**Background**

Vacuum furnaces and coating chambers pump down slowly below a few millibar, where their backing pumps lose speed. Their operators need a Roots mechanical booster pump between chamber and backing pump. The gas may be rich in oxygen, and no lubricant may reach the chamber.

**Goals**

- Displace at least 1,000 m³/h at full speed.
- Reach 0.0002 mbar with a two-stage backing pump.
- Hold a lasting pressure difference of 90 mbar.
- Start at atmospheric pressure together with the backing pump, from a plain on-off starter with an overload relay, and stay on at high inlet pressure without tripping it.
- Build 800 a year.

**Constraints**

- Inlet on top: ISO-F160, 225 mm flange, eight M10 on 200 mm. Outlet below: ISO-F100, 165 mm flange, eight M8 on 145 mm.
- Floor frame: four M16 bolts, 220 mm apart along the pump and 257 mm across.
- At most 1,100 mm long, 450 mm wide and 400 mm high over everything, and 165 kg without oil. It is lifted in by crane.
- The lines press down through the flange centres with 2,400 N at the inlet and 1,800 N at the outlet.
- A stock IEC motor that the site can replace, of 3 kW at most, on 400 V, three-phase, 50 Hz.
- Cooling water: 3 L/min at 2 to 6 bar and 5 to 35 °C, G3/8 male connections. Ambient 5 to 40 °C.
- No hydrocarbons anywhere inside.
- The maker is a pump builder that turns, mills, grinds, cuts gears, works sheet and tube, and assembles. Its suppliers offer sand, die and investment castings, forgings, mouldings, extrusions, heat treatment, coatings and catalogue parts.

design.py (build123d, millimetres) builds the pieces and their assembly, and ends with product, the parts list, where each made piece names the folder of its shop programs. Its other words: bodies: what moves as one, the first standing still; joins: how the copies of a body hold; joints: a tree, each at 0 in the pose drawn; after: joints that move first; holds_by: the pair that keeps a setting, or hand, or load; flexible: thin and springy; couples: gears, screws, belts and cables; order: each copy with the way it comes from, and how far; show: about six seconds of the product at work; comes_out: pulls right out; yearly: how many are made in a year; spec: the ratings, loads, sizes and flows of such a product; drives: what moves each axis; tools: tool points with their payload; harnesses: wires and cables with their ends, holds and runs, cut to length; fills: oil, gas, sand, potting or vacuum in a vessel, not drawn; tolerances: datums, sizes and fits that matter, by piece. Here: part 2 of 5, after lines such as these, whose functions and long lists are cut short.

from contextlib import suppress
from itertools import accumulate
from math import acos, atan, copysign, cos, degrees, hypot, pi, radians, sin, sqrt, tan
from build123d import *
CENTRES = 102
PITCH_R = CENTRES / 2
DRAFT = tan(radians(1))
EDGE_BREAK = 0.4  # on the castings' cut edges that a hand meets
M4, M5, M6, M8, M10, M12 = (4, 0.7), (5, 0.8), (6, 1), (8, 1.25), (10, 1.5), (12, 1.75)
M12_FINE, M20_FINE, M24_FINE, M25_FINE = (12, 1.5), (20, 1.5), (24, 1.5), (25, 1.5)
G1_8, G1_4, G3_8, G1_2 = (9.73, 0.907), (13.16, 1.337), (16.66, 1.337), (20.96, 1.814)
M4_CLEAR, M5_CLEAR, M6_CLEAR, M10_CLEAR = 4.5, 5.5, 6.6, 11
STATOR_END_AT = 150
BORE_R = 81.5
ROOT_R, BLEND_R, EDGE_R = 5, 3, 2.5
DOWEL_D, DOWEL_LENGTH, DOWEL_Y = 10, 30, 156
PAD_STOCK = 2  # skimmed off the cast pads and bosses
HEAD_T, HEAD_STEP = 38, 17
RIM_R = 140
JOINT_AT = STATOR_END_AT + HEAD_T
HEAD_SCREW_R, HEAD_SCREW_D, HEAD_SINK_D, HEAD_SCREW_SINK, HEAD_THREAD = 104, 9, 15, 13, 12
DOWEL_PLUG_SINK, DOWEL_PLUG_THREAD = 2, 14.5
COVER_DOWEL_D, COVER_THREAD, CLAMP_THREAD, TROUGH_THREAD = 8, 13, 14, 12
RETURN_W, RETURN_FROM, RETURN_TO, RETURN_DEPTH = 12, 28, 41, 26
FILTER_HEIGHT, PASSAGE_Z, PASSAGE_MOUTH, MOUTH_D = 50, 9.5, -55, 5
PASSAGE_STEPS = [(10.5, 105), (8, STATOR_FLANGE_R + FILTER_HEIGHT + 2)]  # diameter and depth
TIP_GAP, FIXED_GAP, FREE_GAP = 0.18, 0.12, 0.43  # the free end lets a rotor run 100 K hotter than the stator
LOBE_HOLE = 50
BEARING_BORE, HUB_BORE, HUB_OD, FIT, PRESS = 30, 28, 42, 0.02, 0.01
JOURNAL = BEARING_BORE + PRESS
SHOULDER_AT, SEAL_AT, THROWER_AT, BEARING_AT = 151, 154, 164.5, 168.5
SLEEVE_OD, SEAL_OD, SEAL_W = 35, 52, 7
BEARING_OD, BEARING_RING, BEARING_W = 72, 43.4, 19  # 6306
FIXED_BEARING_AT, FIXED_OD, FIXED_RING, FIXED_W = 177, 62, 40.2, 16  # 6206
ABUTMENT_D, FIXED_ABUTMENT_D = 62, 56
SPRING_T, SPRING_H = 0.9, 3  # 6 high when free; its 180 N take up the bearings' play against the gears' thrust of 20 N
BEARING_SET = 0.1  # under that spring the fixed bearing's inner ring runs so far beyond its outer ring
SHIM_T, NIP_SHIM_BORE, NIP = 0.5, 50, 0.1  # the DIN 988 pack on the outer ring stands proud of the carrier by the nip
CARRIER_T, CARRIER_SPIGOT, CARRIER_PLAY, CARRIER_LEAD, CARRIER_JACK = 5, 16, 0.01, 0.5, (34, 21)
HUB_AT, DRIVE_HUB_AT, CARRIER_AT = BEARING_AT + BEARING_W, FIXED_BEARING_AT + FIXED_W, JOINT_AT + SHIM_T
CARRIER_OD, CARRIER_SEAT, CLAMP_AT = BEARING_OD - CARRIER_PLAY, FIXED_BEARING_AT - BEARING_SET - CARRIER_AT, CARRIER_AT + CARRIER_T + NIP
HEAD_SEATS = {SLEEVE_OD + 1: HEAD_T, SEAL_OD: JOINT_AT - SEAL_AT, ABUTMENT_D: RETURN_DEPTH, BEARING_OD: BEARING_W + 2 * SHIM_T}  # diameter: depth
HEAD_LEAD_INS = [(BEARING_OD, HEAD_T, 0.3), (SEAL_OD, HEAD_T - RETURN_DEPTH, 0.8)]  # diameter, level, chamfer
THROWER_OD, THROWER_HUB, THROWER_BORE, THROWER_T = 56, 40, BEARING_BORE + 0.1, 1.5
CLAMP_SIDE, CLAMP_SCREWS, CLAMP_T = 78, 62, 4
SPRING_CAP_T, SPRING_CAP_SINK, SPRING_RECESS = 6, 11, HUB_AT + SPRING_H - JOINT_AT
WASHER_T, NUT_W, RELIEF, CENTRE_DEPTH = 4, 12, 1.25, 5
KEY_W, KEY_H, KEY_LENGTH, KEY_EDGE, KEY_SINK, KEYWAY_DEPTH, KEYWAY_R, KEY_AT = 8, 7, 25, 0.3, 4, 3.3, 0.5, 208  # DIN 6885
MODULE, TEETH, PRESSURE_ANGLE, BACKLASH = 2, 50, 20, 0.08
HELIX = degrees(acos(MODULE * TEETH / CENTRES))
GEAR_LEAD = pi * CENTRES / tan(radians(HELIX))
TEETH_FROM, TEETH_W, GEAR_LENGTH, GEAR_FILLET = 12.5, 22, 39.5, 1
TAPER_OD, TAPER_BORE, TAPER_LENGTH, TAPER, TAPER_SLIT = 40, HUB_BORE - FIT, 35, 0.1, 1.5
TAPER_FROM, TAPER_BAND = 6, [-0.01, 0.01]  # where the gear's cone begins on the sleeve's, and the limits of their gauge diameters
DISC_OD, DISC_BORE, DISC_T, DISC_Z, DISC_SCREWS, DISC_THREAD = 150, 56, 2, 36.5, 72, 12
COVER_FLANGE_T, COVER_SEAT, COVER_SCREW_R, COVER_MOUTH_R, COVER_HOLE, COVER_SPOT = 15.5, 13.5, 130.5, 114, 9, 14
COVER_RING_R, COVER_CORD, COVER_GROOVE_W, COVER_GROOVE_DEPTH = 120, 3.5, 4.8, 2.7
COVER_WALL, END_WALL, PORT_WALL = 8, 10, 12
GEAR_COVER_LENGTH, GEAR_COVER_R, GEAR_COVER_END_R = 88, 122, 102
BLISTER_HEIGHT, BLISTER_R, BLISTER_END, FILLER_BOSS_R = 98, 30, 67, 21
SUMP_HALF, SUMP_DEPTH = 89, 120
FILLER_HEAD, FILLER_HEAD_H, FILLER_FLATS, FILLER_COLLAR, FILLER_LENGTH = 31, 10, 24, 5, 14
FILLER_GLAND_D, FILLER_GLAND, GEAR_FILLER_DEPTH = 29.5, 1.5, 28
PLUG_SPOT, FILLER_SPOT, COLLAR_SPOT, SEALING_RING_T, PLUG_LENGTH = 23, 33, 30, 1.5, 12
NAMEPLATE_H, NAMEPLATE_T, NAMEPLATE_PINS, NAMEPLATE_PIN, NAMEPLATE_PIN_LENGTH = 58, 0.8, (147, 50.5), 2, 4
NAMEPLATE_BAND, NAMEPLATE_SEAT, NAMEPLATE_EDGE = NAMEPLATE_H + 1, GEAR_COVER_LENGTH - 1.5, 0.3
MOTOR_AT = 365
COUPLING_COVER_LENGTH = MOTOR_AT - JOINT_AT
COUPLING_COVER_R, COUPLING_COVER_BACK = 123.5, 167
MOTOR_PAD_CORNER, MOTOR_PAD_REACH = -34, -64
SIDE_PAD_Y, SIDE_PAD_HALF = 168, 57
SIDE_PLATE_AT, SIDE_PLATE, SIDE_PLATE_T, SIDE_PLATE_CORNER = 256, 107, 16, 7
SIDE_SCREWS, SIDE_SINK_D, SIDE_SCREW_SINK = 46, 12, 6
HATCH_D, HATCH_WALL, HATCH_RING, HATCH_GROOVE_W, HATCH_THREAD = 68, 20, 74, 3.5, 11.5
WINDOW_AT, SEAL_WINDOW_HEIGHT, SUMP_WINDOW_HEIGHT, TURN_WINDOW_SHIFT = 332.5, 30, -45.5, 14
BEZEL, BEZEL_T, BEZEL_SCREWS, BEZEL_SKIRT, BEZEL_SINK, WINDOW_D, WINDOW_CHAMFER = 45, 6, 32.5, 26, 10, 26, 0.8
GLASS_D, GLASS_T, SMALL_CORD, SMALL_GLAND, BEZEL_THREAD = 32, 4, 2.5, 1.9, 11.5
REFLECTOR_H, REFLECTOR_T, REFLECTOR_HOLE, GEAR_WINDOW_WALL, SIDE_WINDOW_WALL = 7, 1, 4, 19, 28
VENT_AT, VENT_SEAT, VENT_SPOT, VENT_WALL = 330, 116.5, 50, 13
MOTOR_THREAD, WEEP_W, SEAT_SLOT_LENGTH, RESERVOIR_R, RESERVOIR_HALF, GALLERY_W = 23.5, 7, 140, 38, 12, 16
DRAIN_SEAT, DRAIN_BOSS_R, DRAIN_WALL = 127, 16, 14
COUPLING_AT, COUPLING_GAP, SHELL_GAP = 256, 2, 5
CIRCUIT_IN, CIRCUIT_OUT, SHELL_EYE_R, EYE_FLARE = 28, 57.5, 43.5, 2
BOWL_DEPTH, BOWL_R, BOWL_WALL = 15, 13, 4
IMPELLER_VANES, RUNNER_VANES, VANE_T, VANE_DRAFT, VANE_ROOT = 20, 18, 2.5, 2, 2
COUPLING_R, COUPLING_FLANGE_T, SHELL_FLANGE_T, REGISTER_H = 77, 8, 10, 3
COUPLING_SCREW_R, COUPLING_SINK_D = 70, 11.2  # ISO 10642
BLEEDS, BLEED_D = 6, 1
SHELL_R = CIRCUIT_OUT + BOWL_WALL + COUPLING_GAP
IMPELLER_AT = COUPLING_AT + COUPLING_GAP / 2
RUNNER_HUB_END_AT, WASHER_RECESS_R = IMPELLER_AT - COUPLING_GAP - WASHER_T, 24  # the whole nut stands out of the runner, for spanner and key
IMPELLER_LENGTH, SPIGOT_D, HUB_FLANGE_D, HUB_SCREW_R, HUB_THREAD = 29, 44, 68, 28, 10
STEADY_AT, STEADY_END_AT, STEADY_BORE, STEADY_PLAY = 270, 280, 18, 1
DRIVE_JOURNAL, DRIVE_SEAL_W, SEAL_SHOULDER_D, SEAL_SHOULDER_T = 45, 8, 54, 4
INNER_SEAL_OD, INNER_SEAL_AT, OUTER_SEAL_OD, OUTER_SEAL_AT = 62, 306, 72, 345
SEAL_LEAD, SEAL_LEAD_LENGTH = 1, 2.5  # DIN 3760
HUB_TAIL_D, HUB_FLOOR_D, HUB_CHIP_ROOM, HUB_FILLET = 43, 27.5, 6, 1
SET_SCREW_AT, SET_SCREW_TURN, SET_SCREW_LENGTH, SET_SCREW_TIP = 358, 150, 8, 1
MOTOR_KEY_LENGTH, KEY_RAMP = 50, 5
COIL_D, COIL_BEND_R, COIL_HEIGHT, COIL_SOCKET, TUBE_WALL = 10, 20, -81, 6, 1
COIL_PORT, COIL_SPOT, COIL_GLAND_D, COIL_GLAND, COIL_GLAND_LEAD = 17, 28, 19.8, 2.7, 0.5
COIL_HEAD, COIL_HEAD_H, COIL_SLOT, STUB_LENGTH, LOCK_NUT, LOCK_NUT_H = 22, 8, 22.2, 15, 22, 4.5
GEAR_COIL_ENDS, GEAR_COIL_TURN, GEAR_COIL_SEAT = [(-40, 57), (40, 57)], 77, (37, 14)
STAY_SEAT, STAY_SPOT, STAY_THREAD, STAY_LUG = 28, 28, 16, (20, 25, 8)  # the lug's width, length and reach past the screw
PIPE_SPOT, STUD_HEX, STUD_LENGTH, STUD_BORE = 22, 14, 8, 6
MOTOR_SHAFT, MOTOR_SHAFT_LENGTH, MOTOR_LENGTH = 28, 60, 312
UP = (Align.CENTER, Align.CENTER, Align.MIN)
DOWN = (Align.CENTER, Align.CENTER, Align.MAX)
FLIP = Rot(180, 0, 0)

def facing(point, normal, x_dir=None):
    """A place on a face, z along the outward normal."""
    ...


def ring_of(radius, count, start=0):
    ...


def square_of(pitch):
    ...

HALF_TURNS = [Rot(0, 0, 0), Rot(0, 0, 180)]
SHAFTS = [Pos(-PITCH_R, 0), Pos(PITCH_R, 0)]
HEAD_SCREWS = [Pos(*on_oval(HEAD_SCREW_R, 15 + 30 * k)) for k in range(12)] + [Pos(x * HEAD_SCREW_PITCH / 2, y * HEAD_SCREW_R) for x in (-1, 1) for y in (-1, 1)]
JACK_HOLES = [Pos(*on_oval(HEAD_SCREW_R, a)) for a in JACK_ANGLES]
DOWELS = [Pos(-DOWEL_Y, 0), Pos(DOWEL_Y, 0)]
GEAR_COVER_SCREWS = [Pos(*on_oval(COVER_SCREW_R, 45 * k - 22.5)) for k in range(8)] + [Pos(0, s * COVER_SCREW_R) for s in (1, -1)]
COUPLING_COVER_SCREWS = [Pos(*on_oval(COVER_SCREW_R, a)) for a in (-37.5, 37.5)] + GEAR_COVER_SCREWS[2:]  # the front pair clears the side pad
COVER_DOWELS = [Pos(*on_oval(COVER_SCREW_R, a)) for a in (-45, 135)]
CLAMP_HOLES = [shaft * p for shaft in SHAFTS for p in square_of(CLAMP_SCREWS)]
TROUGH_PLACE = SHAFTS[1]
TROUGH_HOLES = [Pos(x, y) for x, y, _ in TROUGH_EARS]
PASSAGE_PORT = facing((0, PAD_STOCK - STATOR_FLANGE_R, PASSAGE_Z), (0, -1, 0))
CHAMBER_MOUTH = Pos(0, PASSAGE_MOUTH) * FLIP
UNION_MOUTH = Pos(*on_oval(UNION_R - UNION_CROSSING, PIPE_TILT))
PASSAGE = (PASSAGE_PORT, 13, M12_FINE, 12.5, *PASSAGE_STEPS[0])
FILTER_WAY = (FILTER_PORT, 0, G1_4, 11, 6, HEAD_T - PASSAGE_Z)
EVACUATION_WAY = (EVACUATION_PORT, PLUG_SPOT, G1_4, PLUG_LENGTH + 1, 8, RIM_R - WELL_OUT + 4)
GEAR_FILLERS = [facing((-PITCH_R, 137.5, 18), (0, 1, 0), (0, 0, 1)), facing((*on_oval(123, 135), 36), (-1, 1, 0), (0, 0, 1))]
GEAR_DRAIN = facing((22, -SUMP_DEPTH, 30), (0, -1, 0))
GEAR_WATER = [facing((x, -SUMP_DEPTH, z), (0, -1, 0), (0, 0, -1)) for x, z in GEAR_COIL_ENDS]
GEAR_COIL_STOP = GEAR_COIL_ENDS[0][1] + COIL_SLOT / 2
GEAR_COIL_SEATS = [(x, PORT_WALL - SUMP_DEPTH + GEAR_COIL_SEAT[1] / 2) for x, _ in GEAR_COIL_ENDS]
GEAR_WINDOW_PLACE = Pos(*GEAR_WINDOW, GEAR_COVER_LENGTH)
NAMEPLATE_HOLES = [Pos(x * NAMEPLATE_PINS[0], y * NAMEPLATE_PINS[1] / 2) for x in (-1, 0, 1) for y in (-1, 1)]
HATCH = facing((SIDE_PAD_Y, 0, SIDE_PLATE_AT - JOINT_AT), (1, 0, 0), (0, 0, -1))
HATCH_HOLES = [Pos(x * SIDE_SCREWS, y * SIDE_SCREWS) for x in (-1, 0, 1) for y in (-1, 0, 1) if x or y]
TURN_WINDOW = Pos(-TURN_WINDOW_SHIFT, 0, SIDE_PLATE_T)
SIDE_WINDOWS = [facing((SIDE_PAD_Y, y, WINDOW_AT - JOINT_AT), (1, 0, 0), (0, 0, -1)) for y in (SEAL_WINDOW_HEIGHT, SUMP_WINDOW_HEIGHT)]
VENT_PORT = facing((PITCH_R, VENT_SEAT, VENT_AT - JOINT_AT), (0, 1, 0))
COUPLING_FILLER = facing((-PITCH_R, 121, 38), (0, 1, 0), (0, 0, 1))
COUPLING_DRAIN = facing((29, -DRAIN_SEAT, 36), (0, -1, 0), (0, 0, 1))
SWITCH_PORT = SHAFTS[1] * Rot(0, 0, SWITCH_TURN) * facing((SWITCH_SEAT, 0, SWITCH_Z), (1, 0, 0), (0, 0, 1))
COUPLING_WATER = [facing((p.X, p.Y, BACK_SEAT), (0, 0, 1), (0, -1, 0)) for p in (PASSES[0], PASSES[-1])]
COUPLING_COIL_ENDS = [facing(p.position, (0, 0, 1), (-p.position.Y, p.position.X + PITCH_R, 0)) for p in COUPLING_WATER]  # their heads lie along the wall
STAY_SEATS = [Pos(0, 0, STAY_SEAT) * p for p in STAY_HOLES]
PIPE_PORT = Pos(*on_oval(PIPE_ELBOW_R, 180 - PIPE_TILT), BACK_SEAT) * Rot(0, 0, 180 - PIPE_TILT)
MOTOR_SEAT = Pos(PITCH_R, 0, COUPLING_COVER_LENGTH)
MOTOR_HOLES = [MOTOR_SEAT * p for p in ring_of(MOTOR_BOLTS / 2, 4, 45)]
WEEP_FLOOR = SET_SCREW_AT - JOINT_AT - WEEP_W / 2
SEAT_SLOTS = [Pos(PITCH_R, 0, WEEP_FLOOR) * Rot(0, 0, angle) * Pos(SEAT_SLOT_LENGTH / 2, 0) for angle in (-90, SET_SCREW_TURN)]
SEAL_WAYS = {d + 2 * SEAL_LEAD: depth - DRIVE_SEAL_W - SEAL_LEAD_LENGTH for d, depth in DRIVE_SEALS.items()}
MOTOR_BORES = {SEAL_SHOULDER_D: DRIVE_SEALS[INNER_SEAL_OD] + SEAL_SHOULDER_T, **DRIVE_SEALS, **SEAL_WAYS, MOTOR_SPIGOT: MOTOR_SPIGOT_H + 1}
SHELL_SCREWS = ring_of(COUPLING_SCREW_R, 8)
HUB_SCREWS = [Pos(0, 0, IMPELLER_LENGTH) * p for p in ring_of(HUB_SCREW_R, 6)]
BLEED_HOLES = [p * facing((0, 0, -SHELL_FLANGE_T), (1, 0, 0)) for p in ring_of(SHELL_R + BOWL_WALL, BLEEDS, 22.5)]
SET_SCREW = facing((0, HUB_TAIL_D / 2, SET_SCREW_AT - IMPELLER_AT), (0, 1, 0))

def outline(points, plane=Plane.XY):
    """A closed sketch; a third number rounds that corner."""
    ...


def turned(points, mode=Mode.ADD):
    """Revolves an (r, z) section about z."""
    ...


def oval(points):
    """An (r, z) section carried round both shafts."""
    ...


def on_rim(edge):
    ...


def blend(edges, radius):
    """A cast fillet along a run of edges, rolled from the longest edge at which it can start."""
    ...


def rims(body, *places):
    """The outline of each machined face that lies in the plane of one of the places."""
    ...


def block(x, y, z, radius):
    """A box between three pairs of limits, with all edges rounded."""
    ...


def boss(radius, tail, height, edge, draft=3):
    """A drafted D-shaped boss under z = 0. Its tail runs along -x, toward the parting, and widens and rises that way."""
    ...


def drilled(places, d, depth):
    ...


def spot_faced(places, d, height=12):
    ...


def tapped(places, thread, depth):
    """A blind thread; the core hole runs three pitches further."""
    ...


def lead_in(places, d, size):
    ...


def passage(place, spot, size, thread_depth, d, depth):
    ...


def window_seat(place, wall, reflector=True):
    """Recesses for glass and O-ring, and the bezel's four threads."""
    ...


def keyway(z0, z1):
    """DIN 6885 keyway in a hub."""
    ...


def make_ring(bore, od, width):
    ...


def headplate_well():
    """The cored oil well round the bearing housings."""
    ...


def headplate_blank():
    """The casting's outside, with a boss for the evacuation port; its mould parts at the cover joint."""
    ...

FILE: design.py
def headplate(cover_screws):
    """What both headplates share."""
    top = Pos(0, 0, HEAD_T)
    with BuildPart() as plate:
        add(headplate_blank())
        add(headplate_well(), mode=Mode.SUBTRACT)
        for d, depth in HEAD_SEATS.items():
            drilled([top * p for p in SHAFTS], d, depth)
        for d, level, size in HEAD_LEAD_INS:
            lead_in([Pos(0, 0, level) * p for p in SHAFTS], d, size)
        with BuildSketch(Plane.XY.offset(HEAD_T)):  # oil return slots
            with Locations(*[p * Pos(0, -(RETURN_FROM + RETURN_TO) / 2) for p in SHAFTS]):
                SlotCenterToCenter(RETURN_TO - RETURN_FROM, RETURN_W, rotation=90)
        extrude(amount=-RETURN_DEPTH, mode=Mode.SUBTRACT)
        drilled([top * p for p in HEAD_SCREWS], HEAD_SCREW_D, HEAD_T)
        drilled([top * p for p in HEAD_SCREWS + JACK_HOLES], HEAD_SINK_D, HEAD_SCREW_SINK)
        drilled([top * p for p in JACK_HOLES], M8[0], HEAD_T)  # in these threads four of its own screws jack the plate off sealant and dowels
        # the dowel holes run through, so that they are bored with the bearing seats; taper plugs keep the vacuum
        drilled([top * p for p in DOWELS], DOWEL_D, HEAD_T)
        tapped([top * p for p in DOWELS], M12_FINE, DOWEL_PLUG_THREAD)
        tapped([top * p for p in cover_screws], M8, COVER_THREAD)
        tapped([top * p for p in CLAMP_HOLES], M6, CLAMP_THREAD)
    return plate.part


def make_drive_headplate():
    top = Pos(0, 0, HEAD_T)
    with BuildPart() as plate:
        add(headplate(COUPLING_COVER_SCREWS))
        drilled([top * p for p in COVER_DOWELS], COVER_DOWEL_D, HEAD_T - HEAD_STEP)
        tapped([top * TROUGH_PLACE * p for p in TROUGH_HOLES], M5, TROUGH_THREAD)
        # equalising passage from the filter to the outlet side of the chamber
        passage(*PASSAGE)
        drilled([PASSAGE_PORT], *PASSAGE_STEPS[1])
        passage(*FILTER_WAY)
        drilled([CHAMBER_MOUTH], MOUTH_D, PASSAGE_Z)
    return plate.part


def make_gear_headplate():
    with BuildPart() as plate:
        add(headplate(GEAR_COVER_SCREWS))
        passage(*EVACUATION_WAY)
        drilled([UNION_MOUTH * FLIP], MOUTH_D, HEAD_T)  # from the equalising pipe into the gear cover
    return plate.part


# Rotors

LOBE_CENTRE = (BORE_R**2 - PITCH_R**2) / (2 * BORE_R - sqrt(2) * PITCH_R)
LOBE_R = BORE_R - LOBE_CENTRE


def lobe_section(gap=TIP_GAP):
    """Two round lobes; each waist is the envelope of the other rotor's lobe. All lies one gap inside the rolling form."""
    waist = []
    for angle in range(45, 136, 3):
        pitch_point = Vector(PITCH_R, 0).rotate(Axis.Z, angle)
        other = pitch_point * 2 + Vector(LOBE_CENTRE, 0).rotate(Axis.Z, 2 * angle + 90)
        waist.append(other + (pitch_point - other).normalized() * (LOBE_R + gap))
    with BuildSketch() as section:
        with BuildLine():
            for s in (1, -1):
                Spline(*[p * s for p in waist])
                ThreePointArc(waist[-1] * s, (s * (gap - BORE_R), 0), waist[0] * -s)
        make_face()
        with PolarLocations(LOBE_CENTRE, 2):
            Circle(LOBE_HOLE / 2, mode=Mode.SUBTRACT)
    return section.sketch


def shaft_end(hub_at, hub_end, steady=False):
    """(r, z) of one shaft end: shoulder, journal, hub seat, relief and thread. The steady is a nose on which the drive hub rests while the motor is off."""
    seat, thread, tip = (HUB_BORE - FIT) / 2, M25_FINE[0] / 2, hub_end + WASHER_T + NUT_W + 2
    points = [(0, 0), (SLEEVE_OD / 2, 0), (SLEEVE_OD / 2, SHOULDER_AT), (JOURNAL / 2, SHOULDER_AT), (JOURNAL / 2, hub_at - 1.5), (seat, hub_at - 0.5),
              (seat, hub_end + 1.5), (seat - 0.5, hub_end + 2), (thread - RELIEF, hub_end + 2), (thread - RELIEF, hub_end + 5), (thread, hub_end + 5),
              (thread, tip - 1), (thread - 1, tip)]
    if not steady:
        return points + [(0, tip)]
    r, end = (STEADY_BORE - STEADY_PLAY) / 2, STEADY_END_AT - STEADY_PLAY
    return points + [(r, tip), (r, end - 0.5), (r - 0.5, end), (0, end)]


def rotor(drive_end):
    gear_end = shaft_end(HUB_AT, HUB_AT + GEAR_LENGTH)
    with BuildPart() as body:
        extrude(Pos(0, 0, FIXED_GAP - STATOR_END_AT) * lobe_section(), amount=2 * STATOR_END_AT - FIXED_GAP - FREE_GAP)
        turned(gear_end)
        turned([(r, -z) for r, z in drive_end])
        with Locations(Pos(0, 0, gear_end[-1][1]), Pos(0, 0, -drive_end[-1][1]) * FLIP):  # centre holes
            Cone(0, CENTRE_DEPTH * tan(radians(30)), CENTRE_DEPTH, align=DOWN, mode=Mode.SUBTRACT)
    return body.part


KEY_SEATS = [facing((0, HUB_BORE / 2 - KEY_SINK, z), (0, 1, 0), (0, 0, 1)) for z in (KEY_AT, -KEY_AT)]


def make_driving_rotor():
    with BuildPart() as body:
        add(rotor(shaft_end(DRIVE_HUB_AT, RUNNER_HUB_END_AT, steady=True)))
        with BuildSketch(*KEY_SEATS):
            SlotOverall(KEY_LENGTH, KEY_W)
        extrude(amount=KEY_H, mode=Mode.SUBTRACT)
    return body.part


def make_driven_rotor():
    return rotor(shaft_end(DRIVE_HUB_AT, DRIVE_HUB_AT))


def make_shaft_sleeve():
    r, outer, length = (JOURNAL + FIT) / 2, SLEEVE_OD / 2, THROWER_AT - SHOULDER_AT
    with BuildPart() as sleeve:
        turned([(r + 0.4, 0), (outer - 0.5, 0), (outer, 1.5), (outer, length - 1.5), (outer - 0.5, length), (r + 0.4, length), (r, length - 0.4), (r, 0.4)])
    return sleeve.part


def make_oil_thrower():
    r, rim, hub, length = THROWER_BORE / 2, THROWER_OD / 2, THROWER_HUB / 2, BEARING_AT - THROWER_AT
    with BuildPart() as thrower:
        turned([(r, 0), (rim, 0), (rim, THROWER_T), (hub, THROWER_T), (hub, length), (r, length)])
    return thrower.part


def make_bearing_spacer():
    return make_ring(THROWER_BORE, THROWER_HUB, FIXED_BEARING_AT - BEARING_AT)


def make_nip_shim():
    return make_ring(NIP_SHIM_BORE, FIXED_OD - 0.2, CLAMP_AT - DRIVE_HUB_AT + BEARING_SET)


def make_wave_spring():
    wave = (SPRING_H - SPRING_T) / 2
    rims = [Edge.make_spline([Vector(d / 2, 0, wave + wave * cos(radians(3 * a))).rotate(Axis.Z, a) for a in range(0, 360, 10)], periodic=True)
            for d in (ABUTMENT_D, BEARING_OD - 0.4)]
    with BuildPart() as spring:
        extrude(Face.make_surface_from_curves(*rims), amount=SPRING_T, dir=(0, 0, 1))
    return spring.part


def bearing_plate(bore, thickness):
    with BuildPart() as plate:
        with BuildSketch():
            RectangleRounded(CLAMP_SIDE, CLAMP_SIDE, (CLAMP_SIDE - CLAMP_SCREWS) / 2)
            Circle(bore / 2, mode=Mode.SUBTRACT)
            with Locations(*square_of(CLAMP_SCREWS)):
                Circle(M6_CLEAR / 2, mode=Mode.SUBTRACT)
        extrude(amount=thickness)
    return plate.part


def make_clamp_plate():
    return bearing_plate(FIXED_ABUTMENT_D, CLAMP_T)


CARRIER_JACKS = [turn * Pos(*CARRIER_JACK, CARRIER_T) for turn in HALF_TURNS]


def carrier_section(rim):
    r, seat, spigot, lead = FIXED_ABUTMENT_D / 2, FIXED_OD / 2, CARRIER_OD / 2, CARRIER_LEAD
    return [(r, -CARRIER_SPIGOT), (spigot - lead, -CARRIER_SPIGOT), (spigot, 2 * lead - CARRIER_SPIGOT), (spigot, 0), (rim, 0), (rim, CARRIER_T),
            (seat + lead, CARRIER_T), (seat, CARRIER_T - lead), (seat, CARRIER_SEAT), (r, CARRIER_SEAT)]


def make_bearing_carrier():
    """Holds a fixed bearing and slides in the drive headplate, so that the shims under its flange set the rotor's end gap.
    Two screws in its jacking threads draw it off with the bearing, and lay the lip seal open."""
    with BuildPart() as carrier:
        turned(carrier_section(CLAMP_SIDE / 2 - 1))
        add(bearing_plate(BEARING_OD, CARRIER_T))
        drilled(CARRIER_JACKS, M5[0], CARRIER_T)
    return carrier.part


def make_bearing_shim():
    """One of two halves that slide under a carrier's flange. They are picked from 0.3 to 0.7 in steps of 0.025; a thinner pair opens the gap."""
    with BuildPart() as shim:
        add(bearing_plate(BEARING_OD + 1, SHIM_T))
        split(bisect_by=Plane.ZX.offset(SHIM_T))
    return shim.part


def make_spring_cap():
    """Seats the wave spring on a gear-end bearing. It holds the rotor at the drive end of its play, where the small gap is set."""
    with BuildPart() as cap:
        add(bearing_plate(ABUTMENT_D, SPRING_CAP_T))
        drilled([FLIP], BEARING_OD, SPRING_RECESS)
        drilled([Pos(0, 0, SPRING_CAP_T) * p for p in square_of(CLAMP_SCREWS)], SPRING_CAP_SINK, SPRING_CAP_T - CLAMP_T)
    return cap.part


def make_shaft_washer():
    return make_ring(HUB_BORE + 0.3, HUB_OD, WASHER_T)


# Timing gears


def gear_teeth(hand):
    """Involute helical teeth; hand is 1 for right, -1 for left."""
    pressure = atan(tan(radians(PRESSURE_ANGLE)) / cos(radians(HELIX)))
    base, root, tip = PITCH_R * cos(pressure), PITCH_R - 1.25 * MODULE, PITCH_R + MODULE

    def flank(r, tooth, side):
        roll = acos(base / r)
        half = pi / (2 * TEETH) - BACKLASH / CENTRES + tan(pressure) - pressure - tan(roll) + roll
        return Vector(r, 0).rotate(Axis.Z, 360 * tooth / TEETH + side * degrees(half))

    with BuildSketch(Plane.XY.offset(TEETH_FROM)) as section:
        with BuildLine():
            for k in range(TEETH):
                for side in (-1, 1):
                    ThreePointArc(*[flank(r, k, side) for r in (root, PITCH_R, tip)])
                Line(flank(tip, k, -1), flank(tip, k, 1))
                Line(flank(root, k, 1), flank(root, k + 1, -1))
        make_face()
    return Solid.extrude_linear_with_rotation(section.sketch.face(), (0, 0, TEETH_FROM), (0, 0, TEETH_W), hand * 360 * TEETH_W / GEAR_LEAD)


def driving_gear_section(rim):
    r, hub, far = HUB_BORE / 2, HUB_OD / 2, TEETH_FROM + TEETH_W
    return [(r + 0.5, 0), (hub, 0), (hub, TEETH_FROM, GEAR_FILLET), (rim, TEETH_FROM), (rim, far), (hub, far, GEAR_FILLET), (hub, GEAR_LENGTH), (r, GEAR_LENGTH), (r, 0.5)]


def driven_gear_section(rim):
    hub, seat, near, far = DISC_BORE / 2 - 0.6, DISC_SCREWS / 2 + 6, TAPER_FROM, TEETH_FROM + TEETH_W
    return [((TAPER_OD - TAPER * near) / 2, near), (hub, near), (hub, TEETH_FROM, GEAR_FILLET), (rim, TEETH_FROM), (rim, far), (seat, far, GEAR_FILLET),
            (seat, DISC_Z), (hub, DISC_Z, 0.6), (hub, GEAR_LENGTH), ((TAPER_OD - TAPER * GEAR_LENGTH) / 2, GEAR_LENGTH)]


def make_driving_gear():
    with BuildPart() as gear:
        add(gear_teeth(1))
        Cylinder(HUB_OD, GEAR_LENGTH, align=UP, mode=Mode.SUBTRACT)
        turned(driving_gear_section(PITCH_R - 3 * MODULE))
        keyway(0, GEAR_LENGTH)
    return gear.part


DISC_HOLES = [Pos(0, 0, DISC_Z) * p for p in ring_of(DISC_SCREWS / 2, 3)]


def make_driven_gear():
    with BuildPart() as gear:
        add(gear_teeth(-1))
        Cylinder(TAPER_OD, GEAR_LENGTH, align=UP, mode=Mode.SUBTRACT)
        turned(driven_gear_section(PITCH_R - 3 * MODULE))
        drilled(DISC_HOLES, M5[0], DISC_THREAD)
        drilled(DISC_HOLES, M5[0] - M5[1], DISC_Z - TEETH_FROM)
    return gear.part


def taper_sleeve_section():
    r = TAPER_BORE / 2
    return [(r, 0), (TAPER_OD / 2, 0), ((TAPER_OD - TAPER * TAPER_LENGTH) / 2, TAPER_LENGTH), (r, TAPER_LENGTH)]


def make_taper_sleeve():
    with BuildPart() as sleeve:
        turned(taper_sleeve_section())
        Box(TAPER_OD, TAPER_SLIT, TAPER_LENGTH, align=(Align.MIN, Align.CENTER, Align.MIN), mode=Mode.SUBTRACT)  # the slit lets it close on the shaft
    return sleeve.part


def make_splash_disc():
    with BuildPart() as disc:
        with BuildSketch():
            Circle(DISC_OD / 2)
            Circle(DISC_BORE / 2, mode=Mode.SUBTRACT)
            with PolarLocations(DISC_SCREWS / 2, 3):
                Circle(M5_CLEAR / 2, mode=Mode.SUBTRACT)
        extrude(amount=DISC_T)
    return disc.part


# Covers. Their moulds part at the joint face.


def cover_flange():
    return oval([(0, 0), (RIM_R, 0), (RIM_R - COVER_FLANGE_T * DRAFT, COVER_FLANGE_T, EDGE_R), (0, COVER_FLANGE_T)])


def cover_joint(screws):
    """O-ring groove, screw holes and their counterbores."""
    r0, r1 = COVER_RING_R - COVER_GROOVE_W / 2, COVER_RING_R + COVER_GROOVE_W / 2
    add(oval([(r0, 0), (r1, 0), (r1, COVER_GROOVE_DEPTH), (r0, COVER_GROOVE_DEPTH)]), mode=Mode.SUBTRACT)
    seats = [Pos(0, 0, COVER_SEAT) * p for p in screws]
    drilled(seats, COVER_HOLE, COVER_SEAT)
    spot_faced(seats, COVER_SPOT)


def water_ports(places):
    """Each O-ring goes into its gland from outside, over a lead-in, after the coil is in."""
    spot_faced(places, COIL_SPOT)
    drilled(places, COIL_PORT, PORT_WALL)
    drilled(places, COIL_GLAND_D, COIL_GLAND)
    lead_in(places, COIL_GLAND_D, COIL_GLAND_LEAD)


def blister(wall=0):
    """The swelling under the top filler."""
    r, end = BLISTER_R - wall, BLISTER_END - wall
    with BuildPart() as dome:
        turned([(0, -30), (r + 3, -30), (r, end, r - 1), (0, end)])
    return Pos(-PITCH_R, BLISTER_HEIGHT) * Rot(0, 0, -90) * dome.part

def gear_cover_flange():
    """The rim, which swells into a lug for the top filler."""
    x, _, z = GEAR_FILLERS[0].position
    top, reach = z + FILLER_BOSS_R, PITCH_R + RIM_R + 1
    side = [(FILLER_BOSS_R + 2, COVER_FLANGE_T, ROOT_R), (FILLER_BOSS_R - 2, top, FILLER_BOSS_R - 1)]
    lug = [(-reach, 0), (reach, 0), (reach, COVER_FLANGE_T), *[(x + s * u, v, r) for s in (1, -1) for u, v, r in side[::s]], (-reach, COVER_FLANGE_T)]
    with BuildPart() as flange:
        Box(2 * reach, 2 * reach, COVER_FLANGE_T, align=UP)
        extrude(outline(lug, Plane.XZ.offset(-reach)), amount=reach - BLISTER_HEIGHT)
        add(oval([(0, 0), (RIM_R, 0), (RIM_R - 2 * top * DRAFT, 2 * top), (0, 2 * top)]), mode=Mode.INTERSECT)
        fillet([edge for edge in flange.edges() if (edge @ 0.5).Z > 1 and on_rim(edge)], 2.5)
    return flange.part


def gear_cover_outside(stock=0):
    lean, start = (GEAR_COVER_R - GEAR_COVER_END_R) / (GEAR_COVER_LENGTH - COVER_FLANGE_T), COVER_FLANGE_T / 2
    half, depth, end = SUMP_HALF + 1.5, SUMP_DEPTH + 3, GEAR_COVER_LENGTH + stock
    sump = [(-half, -70), (-half, -depth, 12), (half, -depth, 12), (half, -70)]
    with BuildPart() as body:
        add(oval([(0, -40), (GEAR_COVER_R + (40 + COVER_FLANGE_T) * lean, -40), (GEAR_COVER_END_R - stock * lean, end), (0, end)]))
        add(blister())
        blend(body.new_edges, 5)
        split(bisect_by=Plane.XY.offset(start))
        with BuildPart():
            with Locations(GEAR_FILLERS[1] * Pos(0, 0, PAD_STOCK)):
                add(boss(FILLER_BOSS_R, 40, 18, 3, draft=12))
            split(bisect_by=Plane.XY.offset(start))
        blend(body.new_edges, 3)
        extrude(outline(sump, Plane.XY.offset(start)), amount=end - start, taper=1)
        blend(body.new_edges, 4)
        add(gear_cover_flange())
        blend(body.new_edges, 3)
    return body.part


def gear_cover_room():
    """The oil space."""
    end, floor, half = GEAR_COVER_LENGTH - END_WALL, PORT_WALL + PAD_STOCK - SUMP_DEPTH, SUMP_HALF - COVER_WALL
    with BuildPart() as room:
        add(oval([(0, 0), (COVER_MOUTH_R, 0), (COVER_MOUTH_R - 0.5, COVER_FLANGE_T), (GEAR_COVER_END_R - 6, end, ROOT_R), (0, end)]))
        with Locations(GEAR_WINDOW_PLACE):  # the wall is thicker behind the window
            add(block((-26, 70), (-70, 24), (-GEAR_WINDOW_WALL, 10), ROOT_R - 1), mode=Mode.SUBTRACT)
        blend(room.new_edges, BLEND_R)
        add(block((-half, half), (floor, COIL_HEIGHT), (COVER_WALL, GEAR_COIL_STOP - PAD_STOCK), ROOT_R))
        with BuildPart() as swelling:
            add(blister(COVER_WALL + 2))
            split(bisect_by=Plane.XY.offset(COVER_SEAT))
            fillet(swelling.edges().sort_by(Axis.Z)[0], BLEND_R)
    return room.part


def make_gear_cover():
    with BuildPart() as cover:
        add(gear_cover_outside())
        add(gear_cover_room(), mode=Mode.SUBTRACT)
        cover_joint(GEAR_COVER_SCREWS)
        spot_faced(GEAR_FILLERS, FILLER_SPOT)
        drilled(GEAR_FILLERS, FILLER_GLAND_D, FILLER_GLAND)
        drilled(GEAR_FILLERS, M24_FINE[0], GEAR_FILLER_DEPTH)
        window_seat(GEAR_WINDOW_PLACE, GEAR_WINDOW_WALL + 1)
        with Locations((0, 0, NAMEPLATE_SEAT)):
            Box(2 * (PITCH_R + RIM_R), NAMEPLATE_BAND, COVER_WALL, align=UP, mode=Mode.SUBTRACT)
        chamfer(rims(cover, Pos(0, 0, GEAR_COVER_LENGTH)), EDGE_BREAK)
        chamfer(rims(cover, Pos(0, 0, NAMEPLATE_SEAT)).filter_by(GeomType.CIRCLE), EDGE_BREAK)
        drilled([Pos(0, 0, NAMEPLATE_SEAT) * p for p in NAMEPLATE_HOLES], NAMEPLATE_PIN, NAMEPLATE_PIN_LENGTH)
        water_ports(GEAR_WATER)
        with BuildSketch():  # seats for the coil ends, whose square heads lie against the end wall and can't turn
            with Locations(*GEAR_COIL_SEATS):
                SlotOverall(*GEAR_COIL_SEAT)
        extrude(amount=GEAR_COIL_STOP, mode=Mode.SUBTRACT)
        spot_faced([GEAR_DRAIN], PLUG_SPOT)
        drilled([GEAR_DRAIN], G1_4[0], PORT_WALL)
    return cover.part


def make_nameplate():
    with BuildPart() as plate:
        with BuildSketch():
            SlotCenterToCenter(CENTRES, 2 * GEAR_COVER_END_R)
            Rectangle(2 * (PITCH_R + RIM_R), NAMEPLATE_H, mode=Mode.INTERSECT)
            with Locations(*NAMEPLATE_HOLES):
                Circle(NAMEPLATE_PIN / 2 + 0.25, mode=Mode.SUBTRACT)
        extrude(amount=NAMEPLATE_T)
        chamfer(rims(plate, Pos(0, 0, NAMEPLATE_T)), NAMEPLATE_EDGE)
    return plate.part


SIDE_PAD_STEP = (SUMP_WINDOW_HEIGHT - BEZEL / 2 - 2, WINDOW_AT - JOINT_AT - 24)


def motor_pad_relief():
    """The step behind the motor's seat."""
    edge = [(MOTOR_PAD_CORNER, RIM_R), (MOTOR_PAD_CORNER, 100, 20), (MOTOR_PAD_REACH, 48, 80)]
    half = [(-2 * RIM_R, RIM_R), *edge]
    with BuildPart() as relief:
        extrude(outline([(x, -y, *r) for x, y, *r in half] + half[::-1], Plane.XY.offset(COUPLING_COVER_BACK)), amount=40, taper=-5)
        fillet(relief.edges().group_by(Axis.Z)[0], ROOT_R)
    return relief.part


def coupling_cover_outside(stock=0):
    """The casting, solid, with so much stock on the motor's seat."""
    (low, step), far, run_out = SIDE_PAD_STEP, COUPLING_COVER_LENGTH - 6, COUPLING_COVER_LENGTH + 10
    pad = [(SIDE_PAD_HALF + 1.5, 0), (SIDE_PAD_HALF - 1.5, far, 3), (low + 1, far, 3), (low, step, 3), (0.7 - SIDE_PAD_HALF, step, 6), (-SIDE_PAD_HALF - 1.5, 0)]
    with BuildPart() as body:
        add(oval([(0, 0), (COUPLING_COVER_R, 0), (COUPLING_COVER_R - run_out * DRAFT, run_out), (0, run_out)]))
        add(motor_pad_relief(), mode=Mode.SUBTRACT)
        blend(body.new_edges.filter_by_position(Axis.Z, 0, run_out - 1), BLEND_R)
        # flat pad for the side plate and the level windows
        extrude(outline(pad, Plane.YZ.offset(PITCH_R + RIM_R)), amount=PITCH_R, dir=(-1, 0, 0))
        blend(body.new_edges.filter_by_position(Axis.Z, 1, run_out), ROOT_R - 1)
        split(bisect_by=Plane.YZ.offset(SIDE_PAD_Y + PAD_STOCK), keep=Keep.BOTTOM)
        split(bisect_by=Plane.XY.offset(COUPLING_COVER_LENGTH + stock), keep=Keep.BOTTOM)
        with BuildPart():  # boss for the drain
            with Locations(COUPLING_DRAIN * Pos(0, 0, PAD_STOCK)):
                add(boss(DRAIN_BOSS_R, 40, DRAIN_WALL, 2, draft=12))
            split(bisect_by=Plane.XY.offset(COVER_FLANGE_T / 2))
        blend(body.new_edges, BLEND_R)
        add(cover_flange())
        blend(body.new_edges, BLEND_R)
    return body.part


def seal_housing():
    """The boss for the drive seals, and the walls of their reservoir up to the vent and out to its window."""
    nose, half = INNER_SEAL_AT - SEAL_SHOULDER_T - JOINT_AT, RESERVOIR_HALF + COVER_WALL
    wall = VENT_AT - JOINT_AT - half + 1
    with BuildPart() as housing:
        with BuildSketch(Plane.XY.offset(wall)) as plan:
            Circle(RESERVOIR_R + COVER_WALL)
            Rectangle(2 * half, RIM_R, align=(Align.CENTER, Align.MIN))
            with Locations((0, SEAL_WINDOW_HEIGHT)):
                Rectangle(RIM_R, 2 * half, align=(Align.MIN, Align.CENTER))
            fillet(plan.vertices(), COVER_WALL)
        extrude(amount=COUPLING_COVER_LENGTH - wall)
        fillet(housing.edges().group_by(Axis.Z)[0], ROOT_R - 1)
        turned([(0, nose), (RESERVOIR_R - 1, nose, 2), (RESERVOIR_R, wall, BLEND_R), (RESERVOIR_R + BLEND_R, wall), (0, wall + 1)])
    return SHAFTS[1] * housing.part


def coupling_cover_room():
    """The sump."""
    end = COUPLING_COVER_BACK - COVER_WALL
    with BuildPart() as room:
        add(oval([(0, 0), (COVER_MOUTH_R, 0), (COVER_MOUTH_R - 3, end), (0, end)]))
        split(bisect_by=Plane.YZ.offset(SIDE_PAD_Y - HATCH_WALL), keep=Keep.BOTTOM)  # wall behind the side pad
        fillet(room.faces().sort_by(Axis.X)[-1].edges().filter_by_position(Axis.Z, 1, end - 1), 2 * ROOT_R)
        fillet(room.edges().group_by(Axis.Z)[-1], ROOT_R)
        # bosses behind the motor bolts and the ports
        for places, radius, depth in ((MOTOR_HOLES, 13, 36), (COUPLING_WATER, 18, PORT_WALL + COIL_HEAD_H), ([PIPE_PORT], 14, PORT_WALL), ([COUPLING_FILLER], 17, FILLER_LENGTH)):
            with BuildPart(mode=Mode.PRIVATE) as stud:
                turned([(0, -depth), (radius, -depth, 2), (radius + 1, 0), (0, 0)])
            with Locations(*places):
                add(stud.part, mode=Mode.SUBTRACT)
            blend(room.new_edges, BLEND_R)
        add(seal_housing(), mode=Mode.SUBTRACT)
        blend(room.new_edges, BLEND_R)
        with Locations(*STAY_SEATS):  # lugs for the cooler's end plate
            width, length, reach = STAY_LUG
            add(block((-reach, 2 * width), (-width / 2, width / 2), (PAD_STOCK - length, PAD_STOCK), BLEND_R), mode=Mode.SUBTRACT)
        blend(room.new_edges, BLEND_R)
    return room.part


def seal_reservoir():
    """The cored oil room between the drive seals."""
    z, across, height = [(middle - RESERVOIR_HALF, middle + RESERVOIR_HALF) for middle in (VENT_AT - JOINT_AT, PITCH_R, SEAL_WINDOW_HEIGHT)]
    with BuildPart() as room:
        with Locations((PITCH_R, 0, VENT_AT - JOINT_AT)):
            Cylinder(RESERVOIR_R, GALLERY_W)
        fillet(room.edges().filter_by(GeomType.CIRCLE), 3)
        add(block(across, (0, VENT_SEAT - VENT_WALL), z, 4))
        add(block((PITCH_R, SIDE_PAD_Y - HATCH_WALL), height, z, 4))
    return room.part


def make_coupling_cover():
    with BuildPart() as cover:
        add(coupling_cover_outside())
        with BuildPart(mode=Mode.SUBTRACT):  # the side pad is faced down to a ledge on the rim
            ledge = RIM_R - COVER_FLANGE_T * DRAFT - EDGE_BREAK
            add(oval([(0, COVER_SEAT), (ledge, COVER_SEAT), (ledge + 2, COVER_SEAT - 2), (ledge + 2, MOTOR_AT), (0, MOTOR_AT)]))
            split(bisect_by=Plane.YZ.offset(SIDE_PAD_Y))
        chamfer(rims(cover, MOTOR_SEAT, HATCH).filter_by_position(Axis.Z, COVER_SEAT + 0.1, MOTOR_AT), EDGE_BREAK)
        add(coupling_cover_room(), mode=Mode.SUBTRACT)
        add(seal_reservoir(), mode=Mode.SUBTRACT)
        cover_joint(COUPLING_COVER_SCREWS)
        drilled([p * FLIP for p in COVER_DOWELS], COVER_DOWEL_D, COVER_FLANGE_T)
        # IEC B5 register, and a seat for each drive seal at the end of a clear way with a lead-in
        for d, depth in MOTOR_BORES.items():
            drilled([MOTOR_SEAT], d, depth)
        for d, depth in SEAL_WAYS.items():
            with Locations(MOTOR_SEAT * Pos(0, 0, -depth)):
                Cone(d / 2 - SEAL_LEAD, d / 2, SEAL_LEAD_LENGTH, align=DOWN, mode=Mode.SUBTRACT)
        tapped(MOTOR_HOLES, M12, MOTOR_THREAD)
        with BuildSketch(*SEAT_SLOTS):
            SlotOverall(SEAT_SLOT_LENGTH, WEEP_W)
        extrude(amount=COUPLING_COVER_LENGTH - WEEP_FLOOR, mode=Mode.SUBTRACT)
        # side pad
        drilled([HATCH], HATCH_D, HATCH_WALL)
        add(HATCH * FLIP * make_ring(HATCH_RING, HATCH_RING + 2 * HATCH_GROOVE_W, SMALL_GLAND), mode=Mode.SUBTRACT)  # O-ring groove
        tapped([HATCH * p for p in HATCH_HOLES], M6, HATCH_THREAD)
        for place in SIDE_WINDOWS:
            window_seat(place, SIDE_WINDOW_WALL)
        spot_faced([VENT_PORT], VENT_SPOT)
        drilled([VENT_PORT], G1_2[0], VENT_WALL + 2)
        spot_faced([COUPLING_FILLER], COLLAR_SPOT)
        drilled([COUPLING_FILLER], G1_2[0], FILLER_LENGTH)
        spot_faced([PIPE_PORT], PIPE_SPOT)
        drilled([PIPE_PORT], G1_4[0], PORT_WALL)
        # water ports in the back and the drain underneath
        water_ports(COUPLING_WATER)
        with BuildSketch(*[p * Pos(0, 0, -PORT_WALL) for p in COUPLING_COIL_ENDS]):  # slots keep the coil ends' square heads from turning
            SlotCenterToCenter(COIL_SLOT, COIL_SLOT)
        extrude(amount=-2 * COIL_HEAD_H, mode=Mode.SUBTRACT)
        spot_faced(STAY_SEATS, STAY_SPOT, STAY_SEAT)
        tapped(STAY_SEATS, M6, STAY_THREAD)
        spot_faced([COUPLING_DRAIN, SWITCH_PORT], PLUG_SPOT)
        drilled([COUPLING_DRAIN, SWITCH_PORT], G1_4[0], DRAIN_WALL)
    return cover.part


def make_side_plate():
    holes = [Pos(0, 0, SIDE_PLATE_T) * p for p in HATCH_HOLES]
    with BuildPart() as plate:
        with BuildSketch():
            RectangleRounded(SIDE_PLATE, SIDE_PLATE, SIDE_PLATE_CORNER)
        extrude(amount=SIDE_PLATE_T)
        drilled(holes, M6_CLEAR, SIDE_PLATE_T)
        drilled(holes, SIDE_SINK_D, SIDE_SCREW_SINK)
        window_seat(TURN_WINDOW, SIDE_PLATE_T, reflector=False)
    return plate.part


def make_bezel(skirt=0):
    with BuildPart() as bezel:
        with BuildSketch():
            with Locations((0, -skirt / 2)):
                RectangleRounded(BEZEL, BEZEL + skirt, 2)
        extrude(amount=BEZEL_T)
        with Locations((0, 0, BEZEL_T)):
            CounterSinkHole(WINDOW_D / 2, WINDOW_D / 2 + WINDOW_CHAMFER, counter_sink_angle=90)
            with Locations(*square_of(BEZEL_SCREWS)):
                CounterSinkHole(M5_CLEAR / 2, BEZEL_SINK / 2, counter_sink_angle=90)
    return bezel.part


def make_tall_bezel():
    return make_bezel(BEZEL_SKIRT)


REFLECTOR_R, REFLECTOR_HOLES = WINDOW_D / 2 - 0.1, [p * FLIP for p in ring_of(8, 4)]


def make_reflector():
    """A bright cup behind the glass; the oil comes in through its floor."""
    with BuildPart() as cup:
        Cylinder(REFLECTOR_R, REFLECTOR_H, align=UP)
        drilled([Pos(0, 0, REFLECTOR_H)], 2 * (REFLECTOR_R - REFLECTOR_T), REFLECTOR_H - REFLECTOR_T)
        drilled(REFLECTOR_HOLES, REFLECTOR_HOLE, REFLECTOR_T)
    return cup.part


FILLER_RELIEF = (-FILLER_GLAND - 3, -FILLER_GLAND)


def filler_section():
    r, head = M24_FINE[0] / 2, FILLER_HEAD / 2
    return [(0, -FILLER_LENGTH), (r - 1, -FILLER_LENGTH), (r, 1 - FILLER_LENGTH), (r, 0), (head, 0), (head, FILLER_HEAD_H - 0.5), (head - 0.5, FILLER_HEAD_H), (0, FILLER_HEAD_H)]


def groove(root, z0, z1):
    """A groove turned into the outside, down to that diameter."""
    turned([(root / 2, z0), (root, z0), (root, z1), (root / 2, z1)], Mode.SUBTRACT)


def make_filler_plug():
    with BuildPart() as plug:
        turned(filler_section())
        groove(M24_FINE[0] - 2 * RELIEF, *FILLER_RELIEF)
        with Locations(*[turn * Pos(0, FILLER_FLATS / 2, FILLER_COLLAR) for turn in HALF_TURNS]):  # spanner flats
            Box(FILLER_HEAD, FILLER_HEAD, FILLER_HEAD_H, align=(Align.CENTER, Align.MIN, Align.MIN), mode=Mode.SUBTRACT)
    return plug.part


# Fluid coupling


def vane_pockets(count):
    """One wheel's half of the oil circuit, sunk into z > 0 and parted by drafted radial vanes."""
    lead, pitch, slope = 7, 360 / count, tan(radians(VANE_DRAFT))
    bowl = [(CIRCUIT_IN - 0.2, -lead), (CIRCUIT_OUT + 0.2, -lead), (CIRCUIT_OUT - 0.8, BOWL_DEPTH, BOWL_R), (CIRCUIT_IN + 0.8, BOWL_DEPTH, BOWL_R)]
    vane = [(side * (VANE_T / 2 + (z + PAD_STOCK) * slope), z) for side in (1, -1) for z in (-lead, BOWL_DEPTH + 1)[::side]]
    with BuildPart() as pocket:
        revolve(outline(bowl, Plane.XZ), Axis.Z, pitch)
        for angle in (0, pitch):
            extrude(outline(vane, Plane.YZ.rotated((0, 0, angle))), amount=SHELL_R, mode=Mode.SUBTRACT)
        flanks = [face for face in pocket.faces().filter_by(GeomType.PLANE) if abs(face.normal_at().Z) < 0.5]
        fillet([edge for face in flanks for edge in face.edges().sort_by(Axis.Z)[1:]], VANE_ROOT)
    return [Rot(0, 0, k * pitch) * pocket.part for k in range(count)]


RUNNER_FACE = Pos(0, 0, IMPELLER_AT - COUPLING_GAP - DRIVE_HUB_AT) * FLIP


def runner_section():
    face, hub_end, r, hub, rim = RUNNER_FACE.position.Z, RUNNER_HUB_END_AT - DRIVE_HUB_AT, HUB_BORE / 2, HUB_OD / 2, CIRCUIT_OUT + BOWL_WALL
    back = face - BOWL_DEPTH - BOWL_WALL
    return [(r + 0.5, 0), (hub, 0), (hub, back, 5), (rim, back, BOWL_R + BOWL_WALL - 1), (rim, face), (WASHER_RECESS_R, face), (WASHER_RECESS_R, hub_end, 1), (r, hub_end), (r, 0.5)]


def impeller_section():
    r, hub, register, flange, back = SPIGOT_D / 2, HUB_FLANGE_D / 2, SHELL_R - FIT, REGISTER_H + COUPLING_FLANGE_T, BOWL_DEPTH + BOWL_WALL
    return [(r, 0), (register - 0.5, 0), (register, 0.5), (register, REGISTER_H), (COUPLING_R, REGISTER_H), (COUPLING_R, flange), (CIRCUIT_OUT + 1, flange, 4),
            (CIRCUIT_OUT - 7, back, BOWL_R + BOWL_WALL), (hub, back, 4), (hub, IMPELLER_LENGTH), (r + 1.5, IMPELLER_LENGTH), (r, IMPELLER_LENGTH - 1.5)]


def shell_section():
    back, flange, outer = -COUPLING_GAP - SHELL_GAP - BOWL_DEPTH - BOWL_WALL, REGISTER_H - SHELL_FLANGE_T, SHELL_R + BOWL_WALL
    return [(SHELL_EYE_R, back - BOWL_WALL), (outer, back - BOWL_WALL, BOWL_R), (outer, flange, 1), (COUPLING_R, flange), (COUPLING_R, REGISTER_H),
            (SHELL_R + 0.5, REGISTER_H), (SHELL_R, REGISTER_H - 0.5), (SHELL_R, back, BOWL_R - BOWL_WALL), (SHELL_EYE_R + EYE_FLARE, back)]


def make_runner():
    with BuildPart() as runner:
        turned(runner_section())
        with Locations(RUNNER_FACE):
            add(vane_pockets(RUNNER_VANES), mode=Mode.SUBTRACT)
        keyway(0, RUNNER_HUB_END_AT - DRIVE_HUB_AT)
    return runner.part


def make_impeller():
    with BuildPart() as impeller:
        turned(impeller_section())
        add(vane_pockets(IMPELLER_VANES), mode=Mode.SUBTRACT)
        with Locations(*[Pos(0, 0, REGISTER_H + COUPLING_FLANGE_T) * p for p in SHELL_SCREWS]):  # flush heads don't churn the sump
            CounterSinkHole(M5_CLEAR / 2, COUPLING_SINK_D / 2, COUPLING_FLANGE_T, counter_sink_angle=90)
        tapped(HUB_SCREWS, M5, HUB_THREAD)
    return impeller.part


def make_coupling_shell():
    with BuildPart() as shell:
        turned(shell_section())
        drilled([Pos(0, 0, REGISTER_H) * p for p in SHELL_SCREWS], M5[0], SHELL_FLANGE_T)
        drilled(BLEED_HOLES, BLEED_D, BOWL_WALL + 1)  # hot oil leaves here, and the trough makes it up
    return shell.part


HUB_LENGTH, HUB_MOTOR_BORE = MOTOR_AT - IMPELLER_AT, MOTOR_SHAFT + FIT
HUB_RECESS = HUB_LENGTH - MOTOR_SHAFT_LENGTH - HUB_CHIP_ROOM
HUB_FLOOR = HUB_RECESS - 2
HUB_RECESS_R = MOTOR_SHAFT / 2 + KEYWAY_DEPTH + 0.7
SEAL_TRACK = (INNER_SEAL_AT - IMPELLER_AT, SET_SCREW_AT - IMPELLER_AT - 7)


def drive_hub_section():
    """The motor alone carries the hub: the tail on the shaft's shoulder sets the gap between the wheels, and the steady runs clear.
    The motor's bore is blind, so that no air passes along the key; the tail is slimmer, so that the lips pass over the set screw's hole."""
    flange, rim, spigot, journal, tail = IMPELLER_LENGTH + COUPLING_FLANGE_T, HUB_FLANGE_D / 2, (SPIGOT_D - FIT) / 2, DRIVE_JOURNAL / 2, HUB_TAIL_D / 2
    nose, floor, steady, r, run_out = STEADY_AT - IMPELLER_AT, STEADY_END_AT - IMPELLER_AT, STEADY_BORE / 2, HUB_MOTOR_BORE / 2, HUB_RECESS + HUB_CHIP_ROOM / 2
    return [(0, floor), (steady, floor, HUB_FILLET), (steady, nose + 1), (steady + 1, nose),
            (spigot - 0.5, nose), (spigot, nose + 0.5), (spigot, IMPELLER_LENGTH, HUB_FILLET), (rim, IMPELLER_LENGTH), (rim, flange), (journal, flange, HUB_FILLET),
            (journal, SEAL_TRACK[1]), (tail, SEAL_TRACK[1] + 3), (tail, HUB_LENGTH - SEAL_LEAD_LENGTH), (tail - SEAL_LEAD, HUB_LENGTH),
            (r + 1, HUB_LENGTH), (r, HUB_LENGTH - 1), (r, run_out), (HUB_FLOOR_D / 2, run_out), (HUB_FLOOR_D / 2, HUB_FLOOR, HUB_FILLET), (0, HUB_FLOOR)]


def make_drive_hub():
    far = HUB_RECESS + HUB_CHIP_ROOM
    with BuildPart() as hub:
        turned(drive_hub_section())
        turned([(0, HUB_RECESS), (HUB_RECESS_R, HUB_RECESS, HUB_FILLET), (HUB_RECESS_R, far, HUB_FILLET), (0, far)], Mode.SUBTRACT)  # the keyway's run-out
        keyway(HUB_RECESS, HUB_LENGTH)
        drilled([SET_SCREW], M5[0], HUB_TAIL_D / 2)
        drilled([p * FLIP for p in HUB_SCREWS], M5_CLEAR, COUPLING_FLANGE_T)
    return hub.part


def make_motor_key():
    """DIN 6885 A 8 x 7 x 50, in place of a stock motor's own key, with a ramp of 45 degrees toward the shaft's shoulder.
    The closed keyway holds it, so the set screw's cone on the ramp draws the hub up to 2.5 onto that shoulder, and can't go tight before."""
    end = -MOTOR_KEY_LENGTH / 2
    with BuildPart() as key:
        add(make_key(MOTOR_KEY_LENGTH))
        split(bisect_by=Plane((end + KEY_RAMP, 0, KEY_H), z_dir=(1, 0, -1)))
    return key.part
